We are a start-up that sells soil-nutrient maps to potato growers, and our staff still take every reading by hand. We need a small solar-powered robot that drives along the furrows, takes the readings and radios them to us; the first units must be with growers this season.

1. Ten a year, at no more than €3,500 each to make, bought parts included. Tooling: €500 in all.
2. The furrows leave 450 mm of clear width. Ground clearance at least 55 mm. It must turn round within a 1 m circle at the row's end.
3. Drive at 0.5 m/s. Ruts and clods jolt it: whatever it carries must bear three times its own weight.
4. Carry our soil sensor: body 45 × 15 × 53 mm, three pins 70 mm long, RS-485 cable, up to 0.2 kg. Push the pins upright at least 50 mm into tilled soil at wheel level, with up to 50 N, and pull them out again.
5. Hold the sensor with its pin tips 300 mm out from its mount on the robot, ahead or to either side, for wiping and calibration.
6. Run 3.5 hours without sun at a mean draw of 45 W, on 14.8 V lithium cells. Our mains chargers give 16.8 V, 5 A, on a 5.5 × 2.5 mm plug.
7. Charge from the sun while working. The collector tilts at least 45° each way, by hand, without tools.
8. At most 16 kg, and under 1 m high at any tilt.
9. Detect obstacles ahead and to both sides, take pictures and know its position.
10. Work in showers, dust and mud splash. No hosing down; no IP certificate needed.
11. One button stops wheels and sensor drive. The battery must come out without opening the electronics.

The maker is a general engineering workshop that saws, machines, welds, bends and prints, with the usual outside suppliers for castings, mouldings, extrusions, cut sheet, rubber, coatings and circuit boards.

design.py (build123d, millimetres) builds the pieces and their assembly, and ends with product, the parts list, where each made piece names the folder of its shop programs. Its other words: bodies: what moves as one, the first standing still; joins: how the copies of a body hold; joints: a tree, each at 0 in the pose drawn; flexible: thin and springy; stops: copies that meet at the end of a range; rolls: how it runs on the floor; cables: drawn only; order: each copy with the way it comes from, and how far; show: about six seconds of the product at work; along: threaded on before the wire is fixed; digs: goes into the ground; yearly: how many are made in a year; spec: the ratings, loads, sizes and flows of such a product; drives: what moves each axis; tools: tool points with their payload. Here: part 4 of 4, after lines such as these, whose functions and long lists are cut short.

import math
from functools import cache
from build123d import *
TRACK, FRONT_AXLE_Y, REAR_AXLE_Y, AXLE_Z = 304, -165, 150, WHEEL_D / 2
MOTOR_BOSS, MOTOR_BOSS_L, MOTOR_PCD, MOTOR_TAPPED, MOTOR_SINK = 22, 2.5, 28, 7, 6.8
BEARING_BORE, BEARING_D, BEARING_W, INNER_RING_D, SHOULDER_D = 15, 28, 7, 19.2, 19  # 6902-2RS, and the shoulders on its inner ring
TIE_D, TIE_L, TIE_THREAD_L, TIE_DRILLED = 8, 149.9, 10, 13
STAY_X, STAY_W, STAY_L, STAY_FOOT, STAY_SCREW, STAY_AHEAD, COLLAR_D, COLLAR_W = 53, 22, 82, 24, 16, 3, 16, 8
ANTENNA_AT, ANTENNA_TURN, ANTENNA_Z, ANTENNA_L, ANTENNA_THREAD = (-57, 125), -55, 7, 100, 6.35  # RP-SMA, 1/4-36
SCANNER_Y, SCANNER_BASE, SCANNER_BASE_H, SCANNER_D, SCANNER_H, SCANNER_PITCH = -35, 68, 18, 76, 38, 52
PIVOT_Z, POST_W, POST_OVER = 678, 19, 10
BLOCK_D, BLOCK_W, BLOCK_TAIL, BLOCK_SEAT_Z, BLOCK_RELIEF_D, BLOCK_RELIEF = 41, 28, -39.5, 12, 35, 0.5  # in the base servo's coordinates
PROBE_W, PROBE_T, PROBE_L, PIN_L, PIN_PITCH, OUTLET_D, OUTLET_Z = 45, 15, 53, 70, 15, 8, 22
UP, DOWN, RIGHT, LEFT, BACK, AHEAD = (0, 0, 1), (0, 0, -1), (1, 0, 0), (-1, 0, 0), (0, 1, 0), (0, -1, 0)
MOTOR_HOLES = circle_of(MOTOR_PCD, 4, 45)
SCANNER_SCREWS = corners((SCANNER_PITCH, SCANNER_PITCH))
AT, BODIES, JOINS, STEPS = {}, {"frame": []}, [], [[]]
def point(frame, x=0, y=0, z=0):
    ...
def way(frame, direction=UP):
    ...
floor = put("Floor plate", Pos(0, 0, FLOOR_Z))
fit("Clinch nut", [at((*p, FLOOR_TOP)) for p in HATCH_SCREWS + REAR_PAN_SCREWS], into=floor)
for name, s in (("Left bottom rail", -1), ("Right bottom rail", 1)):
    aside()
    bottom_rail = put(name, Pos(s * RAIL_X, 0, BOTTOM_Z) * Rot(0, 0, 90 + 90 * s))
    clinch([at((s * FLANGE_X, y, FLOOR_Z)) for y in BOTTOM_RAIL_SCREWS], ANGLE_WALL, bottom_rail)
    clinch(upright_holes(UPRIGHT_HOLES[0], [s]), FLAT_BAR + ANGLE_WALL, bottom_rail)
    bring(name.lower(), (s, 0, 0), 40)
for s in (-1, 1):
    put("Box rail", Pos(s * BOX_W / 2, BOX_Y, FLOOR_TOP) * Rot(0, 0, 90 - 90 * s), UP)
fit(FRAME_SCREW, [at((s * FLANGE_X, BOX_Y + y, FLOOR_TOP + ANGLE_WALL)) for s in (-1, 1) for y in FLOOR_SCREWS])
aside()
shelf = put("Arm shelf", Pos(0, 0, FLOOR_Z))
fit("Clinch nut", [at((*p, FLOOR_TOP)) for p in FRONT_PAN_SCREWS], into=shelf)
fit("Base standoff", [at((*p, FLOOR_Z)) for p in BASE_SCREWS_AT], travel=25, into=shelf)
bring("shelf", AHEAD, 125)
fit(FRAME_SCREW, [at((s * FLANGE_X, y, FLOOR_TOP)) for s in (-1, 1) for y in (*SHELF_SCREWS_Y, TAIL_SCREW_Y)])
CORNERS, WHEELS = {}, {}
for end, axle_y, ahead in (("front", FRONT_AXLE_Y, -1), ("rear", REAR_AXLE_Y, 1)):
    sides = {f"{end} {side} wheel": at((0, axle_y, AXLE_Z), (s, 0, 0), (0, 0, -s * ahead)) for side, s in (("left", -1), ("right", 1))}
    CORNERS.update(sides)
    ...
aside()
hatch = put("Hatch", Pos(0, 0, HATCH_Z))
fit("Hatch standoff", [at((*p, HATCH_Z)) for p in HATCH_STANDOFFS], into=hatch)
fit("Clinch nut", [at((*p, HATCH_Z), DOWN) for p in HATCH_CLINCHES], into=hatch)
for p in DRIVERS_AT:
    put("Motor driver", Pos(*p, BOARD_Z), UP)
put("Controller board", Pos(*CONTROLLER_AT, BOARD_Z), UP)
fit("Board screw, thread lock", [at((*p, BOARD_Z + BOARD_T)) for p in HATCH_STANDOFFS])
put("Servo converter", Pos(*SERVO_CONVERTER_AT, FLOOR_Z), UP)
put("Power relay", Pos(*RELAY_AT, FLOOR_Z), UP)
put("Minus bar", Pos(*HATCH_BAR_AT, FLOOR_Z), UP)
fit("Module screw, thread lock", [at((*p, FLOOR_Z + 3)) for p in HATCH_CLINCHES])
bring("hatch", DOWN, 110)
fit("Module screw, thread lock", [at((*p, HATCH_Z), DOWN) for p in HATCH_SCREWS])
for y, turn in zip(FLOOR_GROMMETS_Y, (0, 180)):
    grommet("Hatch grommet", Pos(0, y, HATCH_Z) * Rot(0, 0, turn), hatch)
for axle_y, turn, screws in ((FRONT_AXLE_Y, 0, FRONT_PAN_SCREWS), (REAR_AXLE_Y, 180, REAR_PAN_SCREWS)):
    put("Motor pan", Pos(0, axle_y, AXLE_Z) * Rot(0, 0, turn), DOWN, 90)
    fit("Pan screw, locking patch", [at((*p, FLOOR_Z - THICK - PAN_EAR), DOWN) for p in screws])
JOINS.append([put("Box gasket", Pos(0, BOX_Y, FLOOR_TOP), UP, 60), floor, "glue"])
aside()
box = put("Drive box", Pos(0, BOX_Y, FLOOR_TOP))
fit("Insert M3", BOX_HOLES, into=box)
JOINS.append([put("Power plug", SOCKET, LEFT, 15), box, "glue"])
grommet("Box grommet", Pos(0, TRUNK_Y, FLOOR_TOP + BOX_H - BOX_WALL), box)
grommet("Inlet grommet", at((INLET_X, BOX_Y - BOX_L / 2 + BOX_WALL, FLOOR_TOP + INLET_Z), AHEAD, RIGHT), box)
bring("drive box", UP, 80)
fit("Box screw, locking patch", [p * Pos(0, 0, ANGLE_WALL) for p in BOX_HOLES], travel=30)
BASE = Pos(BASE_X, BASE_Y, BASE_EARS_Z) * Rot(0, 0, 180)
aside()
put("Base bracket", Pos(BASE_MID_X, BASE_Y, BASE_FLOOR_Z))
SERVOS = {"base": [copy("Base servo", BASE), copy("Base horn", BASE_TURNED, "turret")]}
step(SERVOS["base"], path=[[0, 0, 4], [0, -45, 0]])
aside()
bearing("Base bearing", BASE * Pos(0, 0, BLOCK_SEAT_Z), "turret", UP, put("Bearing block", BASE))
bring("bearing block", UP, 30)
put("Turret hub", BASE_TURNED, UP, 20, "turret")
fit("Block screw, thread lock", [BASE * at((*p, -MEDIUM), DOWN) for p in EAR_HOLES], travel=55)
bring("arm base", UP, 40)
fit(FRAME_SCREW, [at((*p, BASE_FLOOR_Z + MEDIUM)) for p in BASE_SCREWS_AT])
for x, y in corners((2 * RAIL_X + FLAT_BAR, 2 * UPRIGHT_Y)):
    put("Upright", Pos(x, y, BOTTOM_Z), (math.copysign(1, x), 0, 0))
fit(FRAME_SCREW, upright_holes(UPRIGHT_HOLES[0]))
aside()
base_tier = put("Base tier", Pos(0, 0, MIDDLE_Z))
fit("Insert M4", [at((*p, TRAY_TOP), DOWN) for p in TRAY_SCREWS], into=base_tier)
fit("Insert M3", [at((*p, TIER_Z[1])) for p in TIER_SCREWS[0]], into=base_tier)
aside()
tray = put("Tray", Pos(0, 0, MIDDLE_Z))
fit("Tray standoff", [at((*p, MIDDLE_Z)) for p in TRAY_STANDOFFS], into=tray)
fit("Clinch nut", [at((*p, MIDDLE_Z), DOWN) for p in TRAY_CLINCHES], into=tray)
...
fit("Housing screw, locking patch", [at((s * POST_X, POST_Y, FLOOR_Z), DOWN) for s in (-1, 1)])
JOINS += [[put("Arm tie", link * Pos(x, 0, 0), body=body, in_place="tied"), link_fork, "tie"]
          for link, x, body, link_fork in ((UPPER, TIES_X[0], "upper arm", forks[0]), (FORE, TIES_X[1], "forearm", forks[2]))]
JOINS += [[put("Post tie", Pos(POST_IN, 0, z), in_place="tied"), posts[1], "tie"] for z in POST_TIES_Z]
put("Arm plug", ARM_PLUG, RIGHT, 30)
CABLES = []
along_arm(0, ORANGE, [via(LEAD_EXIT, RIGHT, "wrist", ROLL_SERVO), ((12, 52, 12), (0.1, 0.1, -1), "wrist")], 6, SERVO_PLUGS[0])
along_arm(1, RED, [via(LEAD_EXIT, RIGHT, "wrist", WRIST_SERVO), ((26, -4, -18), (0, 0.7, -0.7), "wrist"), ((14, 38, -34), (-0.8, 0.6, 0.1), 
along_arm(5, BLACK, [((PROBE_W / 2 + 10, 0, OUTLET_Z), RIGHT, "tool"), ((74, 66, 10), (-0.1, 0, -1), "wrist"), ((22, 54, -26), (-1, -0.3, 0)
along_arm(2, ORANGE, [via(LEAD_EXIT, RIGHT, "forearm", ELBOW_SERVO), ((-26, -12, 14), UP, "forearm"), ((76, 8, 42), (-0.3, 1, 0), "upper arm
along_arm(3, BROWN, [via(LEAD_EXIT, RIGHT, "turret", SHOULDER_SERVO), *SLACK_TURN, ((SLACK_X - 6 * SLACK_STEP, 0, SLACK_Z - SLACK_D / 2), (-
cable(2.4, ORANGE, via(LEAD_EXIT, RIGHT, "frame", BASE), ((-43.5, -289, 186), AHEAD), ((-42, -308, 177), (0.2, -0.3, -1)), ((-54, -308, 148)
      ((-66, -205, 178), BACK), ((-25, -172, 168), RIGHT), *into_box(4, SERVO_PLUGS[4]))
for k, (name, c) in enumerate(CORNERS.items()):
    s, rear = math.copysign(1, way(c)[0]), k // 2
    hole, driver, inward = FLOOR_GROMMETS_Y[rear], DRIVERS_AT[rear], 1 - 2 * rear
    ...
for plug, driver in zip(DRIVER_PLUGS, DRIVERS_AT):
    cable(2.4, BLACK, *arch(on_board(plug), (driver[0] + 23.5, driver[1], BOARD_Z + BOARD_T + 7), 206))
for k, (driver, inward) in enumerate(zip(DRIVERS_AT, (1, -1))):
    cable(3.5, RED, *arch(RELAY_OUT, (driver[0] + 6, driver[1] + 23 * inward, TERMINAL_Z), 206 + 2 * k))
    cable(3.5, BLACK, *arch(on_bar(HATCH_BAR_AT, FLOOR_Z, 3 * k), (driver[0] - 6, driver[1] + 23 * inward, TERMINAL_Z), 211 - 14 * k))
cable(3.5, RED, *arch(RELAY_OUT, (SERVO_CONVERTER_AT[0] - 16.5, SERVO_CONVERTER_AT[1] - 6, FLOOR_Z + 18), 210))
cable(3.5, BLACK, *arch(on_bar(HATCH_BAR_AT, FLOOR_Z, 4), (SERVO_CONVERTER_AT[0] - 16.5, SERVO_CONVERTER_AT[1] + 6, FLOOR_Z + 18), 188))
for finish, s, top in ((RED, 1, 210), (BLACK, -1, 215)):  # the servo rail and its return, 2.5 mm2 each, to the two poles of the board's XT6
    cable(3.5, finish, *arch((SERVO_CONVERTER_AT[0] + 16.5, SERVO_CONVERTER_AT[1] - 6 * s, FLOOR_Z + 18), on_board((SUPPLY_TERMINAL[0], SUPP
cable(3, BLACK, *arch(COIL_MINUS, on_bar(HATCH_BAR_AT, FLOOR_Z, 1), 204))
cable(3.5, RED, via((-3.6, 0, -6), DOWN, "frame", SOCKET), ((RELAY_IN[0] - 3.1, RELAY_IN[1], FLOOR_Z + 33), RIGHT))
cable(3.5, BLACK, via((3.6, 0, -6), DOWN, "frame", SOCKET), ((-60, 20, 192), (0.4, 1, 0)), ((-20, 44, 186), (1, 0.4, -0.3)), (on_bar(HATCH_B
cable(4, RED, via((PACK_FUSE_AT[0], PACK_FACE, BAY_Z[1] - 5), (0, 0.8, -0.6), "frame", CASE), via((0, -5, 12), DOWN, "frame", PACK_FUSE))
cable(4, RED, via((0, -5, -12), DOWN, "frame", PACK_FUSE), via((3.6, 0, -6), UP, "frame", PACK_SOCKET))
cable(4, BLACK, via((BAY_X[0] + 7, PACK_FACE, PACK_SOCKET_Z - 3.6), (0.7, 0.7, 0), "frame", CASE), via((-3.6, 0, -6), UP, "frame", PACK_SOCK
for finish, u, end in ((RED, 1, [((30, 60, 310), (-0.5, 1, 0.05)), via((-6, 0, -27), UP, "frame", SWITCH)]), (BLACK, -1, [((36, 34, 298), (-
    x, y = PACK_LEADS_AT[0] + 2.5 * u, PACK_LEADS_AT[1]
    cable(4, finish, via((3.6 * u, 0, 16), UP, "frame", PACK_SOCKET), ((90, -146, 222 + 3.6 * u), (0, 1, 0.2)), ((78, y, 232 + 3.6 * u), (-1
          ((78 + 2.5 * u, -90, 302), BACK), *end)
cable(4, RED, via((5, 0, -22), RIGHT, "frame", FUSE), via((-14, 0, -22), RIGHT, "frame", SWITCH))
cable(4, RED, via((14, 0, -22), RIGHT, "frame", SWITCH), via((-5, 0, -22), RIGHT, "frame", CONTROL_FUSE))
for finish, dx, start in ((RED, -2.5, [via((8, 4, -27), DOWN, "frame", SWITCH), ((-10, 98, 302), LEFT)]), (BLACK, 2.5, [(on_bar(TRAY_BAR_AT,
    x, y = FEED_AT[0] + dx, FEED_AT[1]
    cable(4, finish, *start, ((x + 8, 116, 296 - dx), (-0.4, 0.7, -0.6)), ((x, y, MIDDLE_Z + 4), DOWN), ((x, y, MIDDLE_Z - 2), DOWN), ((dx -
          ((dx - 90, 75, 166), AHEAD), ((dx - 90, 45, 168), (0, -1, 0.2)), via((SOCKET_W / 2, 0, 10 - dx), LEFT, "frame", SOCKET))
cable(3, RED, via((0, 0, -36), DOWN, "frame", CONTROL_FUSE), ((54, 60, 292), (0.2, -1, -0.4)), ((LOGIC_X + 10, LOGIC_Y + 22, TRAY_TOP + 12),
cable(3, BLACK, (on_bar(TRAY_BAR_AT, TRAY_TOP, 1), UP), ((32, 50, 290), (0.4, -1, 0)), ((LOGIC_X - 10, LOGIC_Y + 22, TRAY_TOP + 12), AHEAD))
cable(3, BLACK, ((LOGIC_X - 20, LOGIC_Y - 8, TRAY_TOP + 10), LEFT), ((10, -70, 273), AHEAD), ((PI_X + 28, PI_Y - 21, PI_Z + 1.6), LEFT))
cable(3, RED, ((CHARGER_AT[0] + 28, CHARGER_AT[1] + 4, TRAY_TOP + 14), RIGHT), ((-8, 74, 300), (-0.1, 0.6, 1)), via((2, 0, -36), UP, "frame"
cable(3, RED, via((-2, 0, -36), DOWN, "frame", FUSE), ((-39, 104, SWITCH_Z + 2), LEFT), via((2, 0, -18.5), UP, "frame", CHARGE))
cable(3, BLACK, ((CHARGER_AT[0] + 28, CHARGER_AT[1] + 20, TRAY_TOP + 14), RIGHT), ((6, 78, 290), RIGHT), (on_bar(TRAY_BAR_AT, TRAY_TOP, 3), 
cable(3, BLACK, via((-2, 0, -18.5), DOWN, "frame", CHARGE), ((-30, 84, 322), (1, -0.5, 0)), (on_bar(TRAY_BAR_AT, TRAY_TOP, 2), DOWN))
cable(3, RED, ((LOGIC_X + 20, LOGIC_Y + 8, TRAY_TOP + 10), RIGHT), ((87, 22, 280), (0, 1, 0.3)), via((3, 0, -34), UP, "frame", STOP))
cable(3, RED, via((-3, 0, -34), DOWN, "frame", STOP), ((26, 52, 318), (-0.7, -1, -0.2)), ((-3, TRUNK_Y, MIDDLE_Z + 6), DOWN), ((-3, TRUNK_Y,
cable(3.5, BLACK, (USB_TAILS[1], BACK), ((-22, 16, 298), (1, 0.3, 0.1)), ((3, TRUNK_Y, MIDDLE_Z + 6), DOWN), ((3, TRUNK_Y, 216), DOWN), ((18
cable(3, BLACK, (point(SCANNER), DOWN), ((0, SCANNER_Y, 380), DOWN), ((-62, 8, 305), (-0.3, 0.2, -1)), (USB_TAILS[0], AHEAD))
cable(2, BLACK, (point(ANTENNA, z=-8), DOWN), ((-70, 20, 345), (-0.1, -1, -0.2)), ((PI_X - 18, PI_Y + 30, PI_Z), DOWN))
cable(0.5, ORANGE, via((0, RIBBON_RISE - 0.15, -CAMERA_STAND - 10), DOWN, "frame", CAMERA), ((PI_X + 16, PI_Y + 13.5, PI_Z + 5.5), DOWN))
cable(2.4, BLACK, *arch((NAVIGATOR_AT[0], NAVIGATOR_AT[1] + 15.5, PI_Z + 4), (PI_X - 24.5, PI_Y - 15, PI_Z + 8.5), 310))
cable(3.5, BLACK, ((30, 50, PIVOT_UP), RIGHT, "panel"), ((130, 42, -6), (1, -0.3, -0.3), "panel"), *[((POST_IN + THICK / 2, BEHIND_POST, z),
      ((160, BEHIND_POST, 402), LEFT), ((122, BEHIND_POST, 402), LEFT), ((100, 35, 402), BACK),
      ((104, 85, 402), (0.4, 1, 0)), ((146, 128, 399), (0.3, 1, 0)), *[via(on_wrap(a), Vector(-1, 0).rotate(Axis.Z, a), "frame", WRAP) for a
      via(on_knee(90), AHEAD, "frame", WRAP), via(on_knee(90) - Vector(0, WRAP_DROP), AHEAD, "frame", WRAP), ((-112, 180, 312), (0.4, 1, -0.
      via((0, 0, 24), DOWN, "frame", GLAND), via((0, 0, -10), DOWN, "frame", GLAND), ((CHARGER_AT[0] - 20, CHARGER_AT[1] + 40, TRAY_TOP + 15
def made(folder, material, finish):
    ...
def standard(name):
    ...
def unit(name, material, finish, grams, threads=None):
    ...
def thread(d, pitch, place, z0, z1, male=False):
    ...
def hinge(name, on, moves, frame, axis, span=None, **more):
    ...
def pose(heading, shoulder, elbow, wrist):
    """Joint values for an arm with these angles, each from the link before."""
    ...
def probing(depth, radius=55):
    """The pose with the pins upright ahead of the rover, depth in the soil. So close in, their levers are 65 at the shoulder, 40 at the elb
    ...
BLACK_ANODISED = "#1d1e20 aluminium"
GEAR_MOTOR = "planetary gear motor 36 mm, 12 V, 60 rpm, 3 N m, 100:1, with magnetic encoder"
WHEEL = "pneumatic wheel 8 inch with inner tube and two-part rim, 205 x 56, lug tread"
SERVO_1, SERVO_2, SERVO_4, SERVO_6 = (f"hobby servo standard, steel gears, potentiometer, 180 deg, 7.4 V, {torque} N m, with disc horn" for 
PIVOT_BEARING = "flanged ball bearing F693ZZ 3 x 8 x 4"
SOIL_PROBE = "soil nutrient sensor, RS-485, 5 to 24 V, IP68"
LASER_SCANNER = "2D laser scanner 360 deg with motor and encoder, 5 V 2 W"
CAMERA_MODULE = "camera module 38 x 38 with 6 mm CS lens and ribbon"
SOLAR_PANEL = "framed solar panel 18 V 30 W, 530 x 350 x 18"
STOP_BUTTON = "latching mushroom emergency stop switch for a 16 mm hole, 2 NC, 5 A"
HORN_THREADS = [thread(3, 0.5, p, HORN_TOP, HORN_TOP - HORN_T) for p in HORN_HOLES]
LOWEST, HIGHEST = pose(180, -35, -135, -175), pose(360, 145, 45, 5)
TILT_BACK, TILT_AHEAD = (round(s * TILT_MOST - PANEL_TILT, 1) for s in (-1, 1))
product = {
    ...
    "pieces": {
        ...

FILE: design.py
        "Deck gasket": made("deck_gasket", "foam", "black rubber"),
        "Scanner gasket": made("scanner_gasket", "foam", "black rubber"),
        "Rear plate": made("rear_plate", "aluminium 5052-H32", "white paint"),
        "Battery case": made("battery_case", "PETG", "#1458d8 plastic"),
        "Battery lid": made("battery_lid", "PA12", "#1458d8 plastic"),
        "Lid gasket": made("lid_gasket", "foam", "black rubber"),
        "Post": made("post", "structural steel S355", "white paint"),
        "Hatch": made("hatch", "aluminium 5052-H32", "aluminium"),
        "Nut strip": made("nut_strip", "mild steel S235", "zinc steel"),
        "Base bracket": made("base_bracket", "aluminium 5052-H32", "aluminium"),
        "Bearing block": made("bearing_block", "aluminium 6061-T6", BLACK_ANODISED),
        "Turret hub": made("turret_hub", "aluminium 6061-T6", BLACK_ANODISED),
        "Servo cradle": made("servo_cradle", "aluminium 5052-H32", "aluminium"),
        "Fork": made("fork", "aluminium 5052-H32", "aluminium"),
        "Elbow bracket": made("elbow_bracket", "aluminium 5052-H32", "aluminium"),
        "Probe clamp": made("probe_clamp", "PETG", "white plastic"),
        "Clamp cap": made("clamp_cap", "PETG", "white plastic"),
        "Frame screw, thread lock": standard("ISO7380 M4x10"),
        "Flange screw, thread lock": standard("ISO4762 M4x50"),
        "Post screw, thread lock": standard("ISO7380 M4x20"),
        "Housing screw, locking patch": standard("ISO7380 M4x10"),
        "Module screw, thread lock": standard("ISO7380 M4x8"),
        "Tie screw, thread lock": standard("ISO4762 M4x55"),
        "Tilt stop screw, thread lock": standard("ISO4762 M4x5"),
        "Stay screw, thread lock": standard("ISO7380 M4x12"),
        "Pan screw, locking patch": standard("ISO7380 M4x12"),
        "Wheel screw, thread lock": standard("ISO7380 M5x10"),
        "Cover screw, locking patch": standard("ISO7380 M3x10"),
        "Box screw, locking patch": standard("ISO7380 M3x8"),
        "Board screw, thread lock": standard("ISO7380 M3x6"),
        "Small screw, locking patch": standard("ISO7380 M2.5x6"),
        "Ear screw, thread lock": standard("ISO7380 M3x8"),
        "Block screw, thread lock": standard("ISO7380 M3x10"),
        "Turret screw, thread lock": standard("ISO7380 M3x8"),
        "Horn screw, thread lock": standard("ISO7380 M3x5"),
        "Bracket screw, thread lock": standard("ISO7380 M3x6"),
        "Pivot screw, thread lock": standard("ISO7380 M3x8"),
        "Clamp screw, locking patch": standard("ISO7380 M3x8"),
        "Cap screw, locking patch": standard("ISO7380 M3x10"),
        "Motor screw, thread lock": standard("ISO10642 M3x10"),
        "Set screw, thread lock": standard("ISO4026 M4x5"),
        "Pivot bolt": standard("ISO4017 M5x20"),
        "Bracket nut": standard("ISO4035 M3"),
        "Axle nut": standard("ISO7040 M8"),
        "Wing nut": standard("DIN315 M5"),
        "Axle washer": standard("ISO7089 M8"),
        "Friction washer": unit("fibre friction washer 15 x 5.3 x 1", "phenolic laminate", "grey plastic", 0.2),
        "Backing washer": unit("wide stainless washer 15 x 5.3 x 1.2", "stainless steel 304", "stainless steel", 1.5),
        "Spring washer": unit("spring lock washer M5, DIN 127 B, 5.1 x 9.2 x 1.2", "stainless spring steel 301", "stainless steel", 0.4),
        "Insert M2.5": {"bought": "INSERT M2.5x4"},
        "Insert M3": {"bought": "INSERT M3x5"},
        "Insert M4": {"bought": "INSERT M4x6"},
        "Clinch nut": {"bought": "CLINCH M4"},
        "Hatch standoff": {"bought": "STANDOFF M3x8"},
        "Tray standoff": {"bought": "STANDOFF M2.5x8"},
        "Pivot standoff": {"bought": "STANDOFF M3x4"},
        "Wheel bearing": {"bought": "BEARING 6902"},
        "Wheel bearing inner ring": {"bought": "BEARING 6902"},
        "Base bearing": {"bought": "BEARING 6805"},
        "Base bearing inner ring": {"bought": "BEARING 6805"},
        "Pivot bearing": unit(PIVOT_BEARING, "steel", "steel", 0.7),
        "Pivot bearing inner ring": unit(PIVOT_BEARING, "steel", "steel", 0.3),
        "Key": unit("parallel key DIN6885 A 3 x 3 x 16, steel C45", "steel C45", "steel", 1.1),
        "Stay collar": unit("shaft collar DIN705 A 8, 16 x 8, tapped M4", "aluminium", "aluminium", 3.5,
                            [{"male": False, "d": 4, "pitch": 0.7, "from": [COLLAR_D / 2, 0, COLLAR_W / 2], "to": [TIE_D / 2, 0, COLLAR_W / 2]}]),
        "Base standoff": {"bought": "STANDOFF M4x18"},
        "Battery post": unit("hexagon standoff M4 x 40, male and female", "stainless steel", "stainless steel", 12, [thread(4, 0.7, (0, 0), 0, 10), thread(4, 0.7, (0, 0), 40, 45.5, True)]),
        "Gear motor": unit(GEAR_MOTOR, "steel", "black steel", 413, [thread(3, 0.5, p, 0, -MOTOR_TAPPED) for p in MOTOR_HOLES]),
        "Gear motor shaft": unit(GEAR_MOTOR, "steel", "steel", 7),
        "Tyre": unit(WHEEL, "rubber", "black rubber", 390),
        "Rim": unit(WHEEL, "aluminium", "aluminium", 100),
        "Base servo": unit(SERVO_2, "pa6, glass-filled", "black plastic", 57),
        "Shoulder servo": unit(SERVO_6, "pa6, glass-filled", "black plastic", 78),
        "Wrist servo": unit(SERVO_2, "pa6, glass-filled", "black plastic", 57),
        "Roll servo": unit(SERVO_1, "pa6, glass-filled", "#3c4046 plastic", 52),
        "Elbow servo lid": unit(SERVO_4, "pa6, glass-filled", "black plastic", 27),
        "Elbow servo middle": unit(SERVO_4, "aluminium", "#d8352a paint", 35),
        "Elbow servo floor": unit(SERVO_4, "pa6, glass-filled", "#3c4046 plastic", 6),
        "Base horn": unit(SERVO_2, "aluminium", "aluminium", 4, HORN_THREADS),
        "Shoulder horn": unit(SERVO_6, "aluminium", "aluminium", 4, HORN_THREADS),
        "Elbow horn": unit(SERVO_4, "aluminium", "aluminium", 4, HORN_THREADS),
        "Wrist horn": unit(SERVO_2, "aluminium", "aluminium", 4, HORN_THREADS),
        "Roll horn": unit(SERVO_1, "aluminium", "aluminium", 4, HORN_THREADS),
        "Soil probe": unit(SOIL_PROBE, "epoxy resin", "black plastic", 70),
        "Probe pins": unit(SOIL_PROBE, "stainless steel 316", "stainless steel", 11),
        "Scanner base": unit(LASER_SCANNER, "abs", "black plastic", 110, [thread(3, 0.5, p, 0, 7) for p in SCANNER_SCREWS]),
        "Scanner head": unit(LASER_SCANNER, "abs", "black plastic", 60),
        "Camera board": unit(CAMERA_MODULE, "FR4", "#146b45 plastic", 6),
        "Camera lens": unit(CAMERA_MODULE, "aluminium", "black paint", 78),
        "Camera ribbon": unit(CAMERA_MODULE, "polyimide", "#d9812f plastic", 0.3),
        "Panel frame": unit(SOLAR_PANEL, "aluminium", "#e4e7ea aluminium", 300),
        "Panel glass": unit(SOLAR_PANEL, "glass", "white", 1480),
        "Panel cells": unit(SOLAR_PANEL, "silicon", "#33447c", 70),
        "Junction box": unit(SOLAR_PANEL, "abs", "black plastic", 40),
        "Battery pack": unit("lithium-ion battery pack 4S7P 14.8 V 20 Ah, with protection board and thermistor", "lithium cells", "blue plastic", 1350),
        "Battery pad": unit("self-adhesive EPDM foam pad 70 x 36 x 4", "foam", "black rubber", 1.5),
        "Battery fuse": unit("in-line mini blade fuse holder with 20 A fuse, 32 V", "pvc", "black plastic", 8),
        "Computer": unit("single-board computer 85 x 56 with Wi-Fi and aerial socket, 5 V 4 W", "FR4", "#146b45 plastic", 48),
        "USB plug": unit("USB plug, USB-A, moulded on its cable, 2 A", "pvc", "black plastic", 7),
        "Antenna": unit("hinged whip antenna 2.4 GHz, on an RP-SMA bulkhead socket with O-ring", "abs", "black plastic", 14, [thread(ANTENNA_THREAD, 0.706, (0, 0), -8, -0.5, True)]),
        "Antenna nut": unit("SMA panel nut 1/4-36", "brass", "nickel", 0.5, [thread(ANTENNA_THREAD, 0.706, (0, 0), 0, 2)]),
        "Navigation module": unit("GNSS receiver and inertial unit with patch antenna, 5 V 0.3 W", "FR4", "blue plastic", 18),
        "Motor driver": unit("dual H-bridge motor driver 7 to 24 V, 2 x 7 A, current limit set to 4 A, with heat sink and suppression", "FR4", "red plastic", 35),
        "Servo converter": unit("potted step-down converter 7.4 V 20 A", "aluminium", "aluminium", 75),
        "Logic converter": unit("potted step-down converter 5 V 5 A", "aluminium", "aluminium", 55),
        "Charge controller": unit("MPPT solar charge controller for 4S lithium, 16.8 V 5 A", "aluminium", "black paint", 110),
        "Power relay": unit("power relay 5 V 0.9 W coil with diode, 30 A, with mounting tab", "pa6", "black plastic", 32),
        "Minus bar": unit("terminal bar, 5 ways of 4 mm2, 32 A, on an insulating foot", "brass", "blue plastic", 16),
        "Arm tie": {**unit("white nylon cable tie 2.5 mm, cut to length", "pa6", "white plastic", 0.2), "flexible": True},
        "Post tie": {**unit("white nylon cable tie 2.5 mm, cut to length", "pa6", "white plastic", 0.2), "flexible": True},
        "Power plug": unit("XT60 plug and socket 30 A", "pa6", "#f0b429 plastic", 4),
        "Arm plug": unit("keyed in-line plug and socket, 16 poles, 8 A", "pa6", "black plastic", 6),
        "Stop button": unit(STOP_BUTTON, "pa6", "yellow plastic", 10, [thread(16, 1, (0, 0), -9.5, -0.5, True)]),
        "Stop button head": unit(STOP_BUTTON, "pa6", "red plastic", 6),
        "Stop button nut": unit("panel nut M16x1", "pa6", "grey plastic", 1.5, [thread(16, 1, (0, 0), 0, 4)]),
        "Main switch": unit("toggle switch 12 mm, 30 A 24 V DC", "pa6", "black plastic", 22, [thread(12, 1, (0, 0), -3, 8, True)]),
        "Fuse holder": unit("panel fuse holder 12 mm with 8 A fuse", "pa6", "black plastic", 9, [thread(12, 1, (0, 0), -12, -0.5, True)]),
        "Control fuse holder": unit("panel fuse holder 12 mm with 3.15 A fuse", "pa6", "black plastic", 9, [thread(12, 1, (0, 0), -12, -0.5, True)]),
        "Charge socket": unit("DC barrel socket, panel 5.5 x 2.5, M12, 24 V 5 A, with cap", "pa6, glass-filled", "black plastic", 3, [thread(12, 1, (0, 0), -14, -0.5, True)]),
        "Panel nut": unit("panel nut M12x1", "brass", "nickel", 1.6, [thread(12, 1, (0, 0), 0, 2.5)]),
        "Cable gland": {"bought": "GLAND M12", "finish": "black plastic"},
        "Gland nut": unit("gland lock nut M12x1.5", "pa6", "black plastic", 1, [thread(12, 1.5, (0, 0), 0, 4)]),
        "Hatch grommet": unit("split EPDM grommet for a 20 mm hole, 2 mm panel, for four leads", "rubber EPDM", "black rubber", 1.5),
        "Box grommet": unit("split EPDM grommet for a 20 mm hole, 2 mm panel, for two leads", "rubber EPDM", "black rubber", 1.5),
        "Inlet grommet": unit("split EPDM grommet for a 20 mm hole, 2 mm panel, for six leads", "rubber EPDM", "black rubber", 1.5),
        "Tray grommet": unit("open EPDM grommet with 23 mm lips for a 20 mm hole, 1.5 mm panel", "rubber EPDM", "black rubber", 1),
        "Spiral wrap": {**unit("spiral cable wrap 13 mm", "HDPE", "black plastic", 15), "flexible": True},
        "Wrap clip": unit("self-adhesive cable clip 13 mm", "pa6", "black plastic", 0.5),
    },
    "bodies": BODIES,
    "joins": JOINS,  # inserts are melted in and clinched parts are swaged ("press"), the cells are laminated ("glue")
    "joints": [
        *[hinge(name, "frame", name, Pos(point(c, z=TRACK / 2)), RIGHT) for name, c in CORNERS.items()],
        hinge("base", "frame", "turret", BASE * Pos(0, 0, BLOCK_SEAT_Z + BEARING_W / 2), UP, (LOWEST["base"], HIGHEST["base"])),
        hinge("shoulder", "turret", "upper arm", UPPER, AHEAD, (LOWEST["shoulder"], HIGHEST["shoulder"])),
        hinge("elbow", "upper arm", "forearm", FORE, AHEAD, (LOWEST["elbow"], HIGHEST["elbow"])),
        hinge("wrist", "forearm", "wrist", WRIST, AHEAD, (LOWEST["wrist"], HIGHEST["wrist"])),
        hinge("probe roll", "wrist", "tool", TOOL, UP, (-90, 90)),
        hinge("scanner", "frame", "scanner head", SCANNER * Pos(0, 0, SCANNER_BASE_H), UP),
        hinge("panel tilt", "frame", "panel", Pos(0, 0, PIVOT_Z), RIGHT, (TILT_BACK, TILT_AHEAD), holds_by=["Friction washer-1", "Post-1"]),
    ],
    "stops": [{"joint": "panel tilt", "at": tilt, "between": ["Panel frame-1", "Tilt stop screw, thread lock-1"]} for tilt in (TILT_BACK, TILT_AHEAD)],
    "drives": [
        *[{"joint": name, "by": wheel["motor"], "rated": 3, "peak": 6, "speed": 330} for name, wheel in WHEELS.items()],  # peak: at the bridges' current limit
        *[{"joint": name, "by": SERVOS[name], "rated": rated, "peak": peak, "speed": speed}
          for name, rated, peak, speed in (("base", 0.7, 2, 60), ("shoulder", 2.1, 6, 45), ("elbow", 1.5, 4.5, 45), ("wrist", 0.7, 2, 60), ("probe roll", 0.35, 1, 60))],
        {"joint": "scanner", "by": ["Scanner base-1", "Scanner head-1"], "rated": 0.005, "peak": 0.015, "speed": 2520},
    ],
    "tools": [{"on": "Probe pins-1", "at": point(PROBE, z=PROBE_L + PIN_L), "payload_kg": 0.2}],
    "rolls": {"along": [0, -1, 0], "wheels": [[name, wheel["tyre"]] for name, wheel in WHEELS.items()]},
    "digs": ["Probe pins-1"],
    "cables": CABLES,
    "order": STEPS[0],  # the leads aren't in the order: each is laid and plugged before the cover over it goes on
    "show": [
        {"move": {**pose(235, 20, -85, -20), "probe roll": 60, "roll": 300, "scanner": 720}, "seconds": 1.5},
        {"move": {**probing(-25, 80), "probe roll": 0, "scanner": 1260}, "seconds": 1.2},
        {"move": {**probing(0), "scanner": 1440}, "seconds": 0.5},
        *[{"move": {**probing(depth), "scanner": 1440 + 9 * depth}, "seconds": 0.4} for depth in (20, 40, 60)],
        *[{"move": {**probing(depth), "scanner": 2520 - 9 * depth}, "seconds": 0.35} for depth in (40, 20, 0)],
        {"move": {**probing(-25, 80), "scanner": 2700}, "seconds": 0.5},
    ],
    "spec": {"grams": 13900, "volts": 14.8, "watts": 45, "run_hours": 3.5, "use": "vehicle, outdoor",
             "loads": [{"on": "Probe pins-1", "newtons": 50, "way": way(PROBE, DOWN), "at": point(PROBE, z=PROBE_L + PIN_L)}]},
}
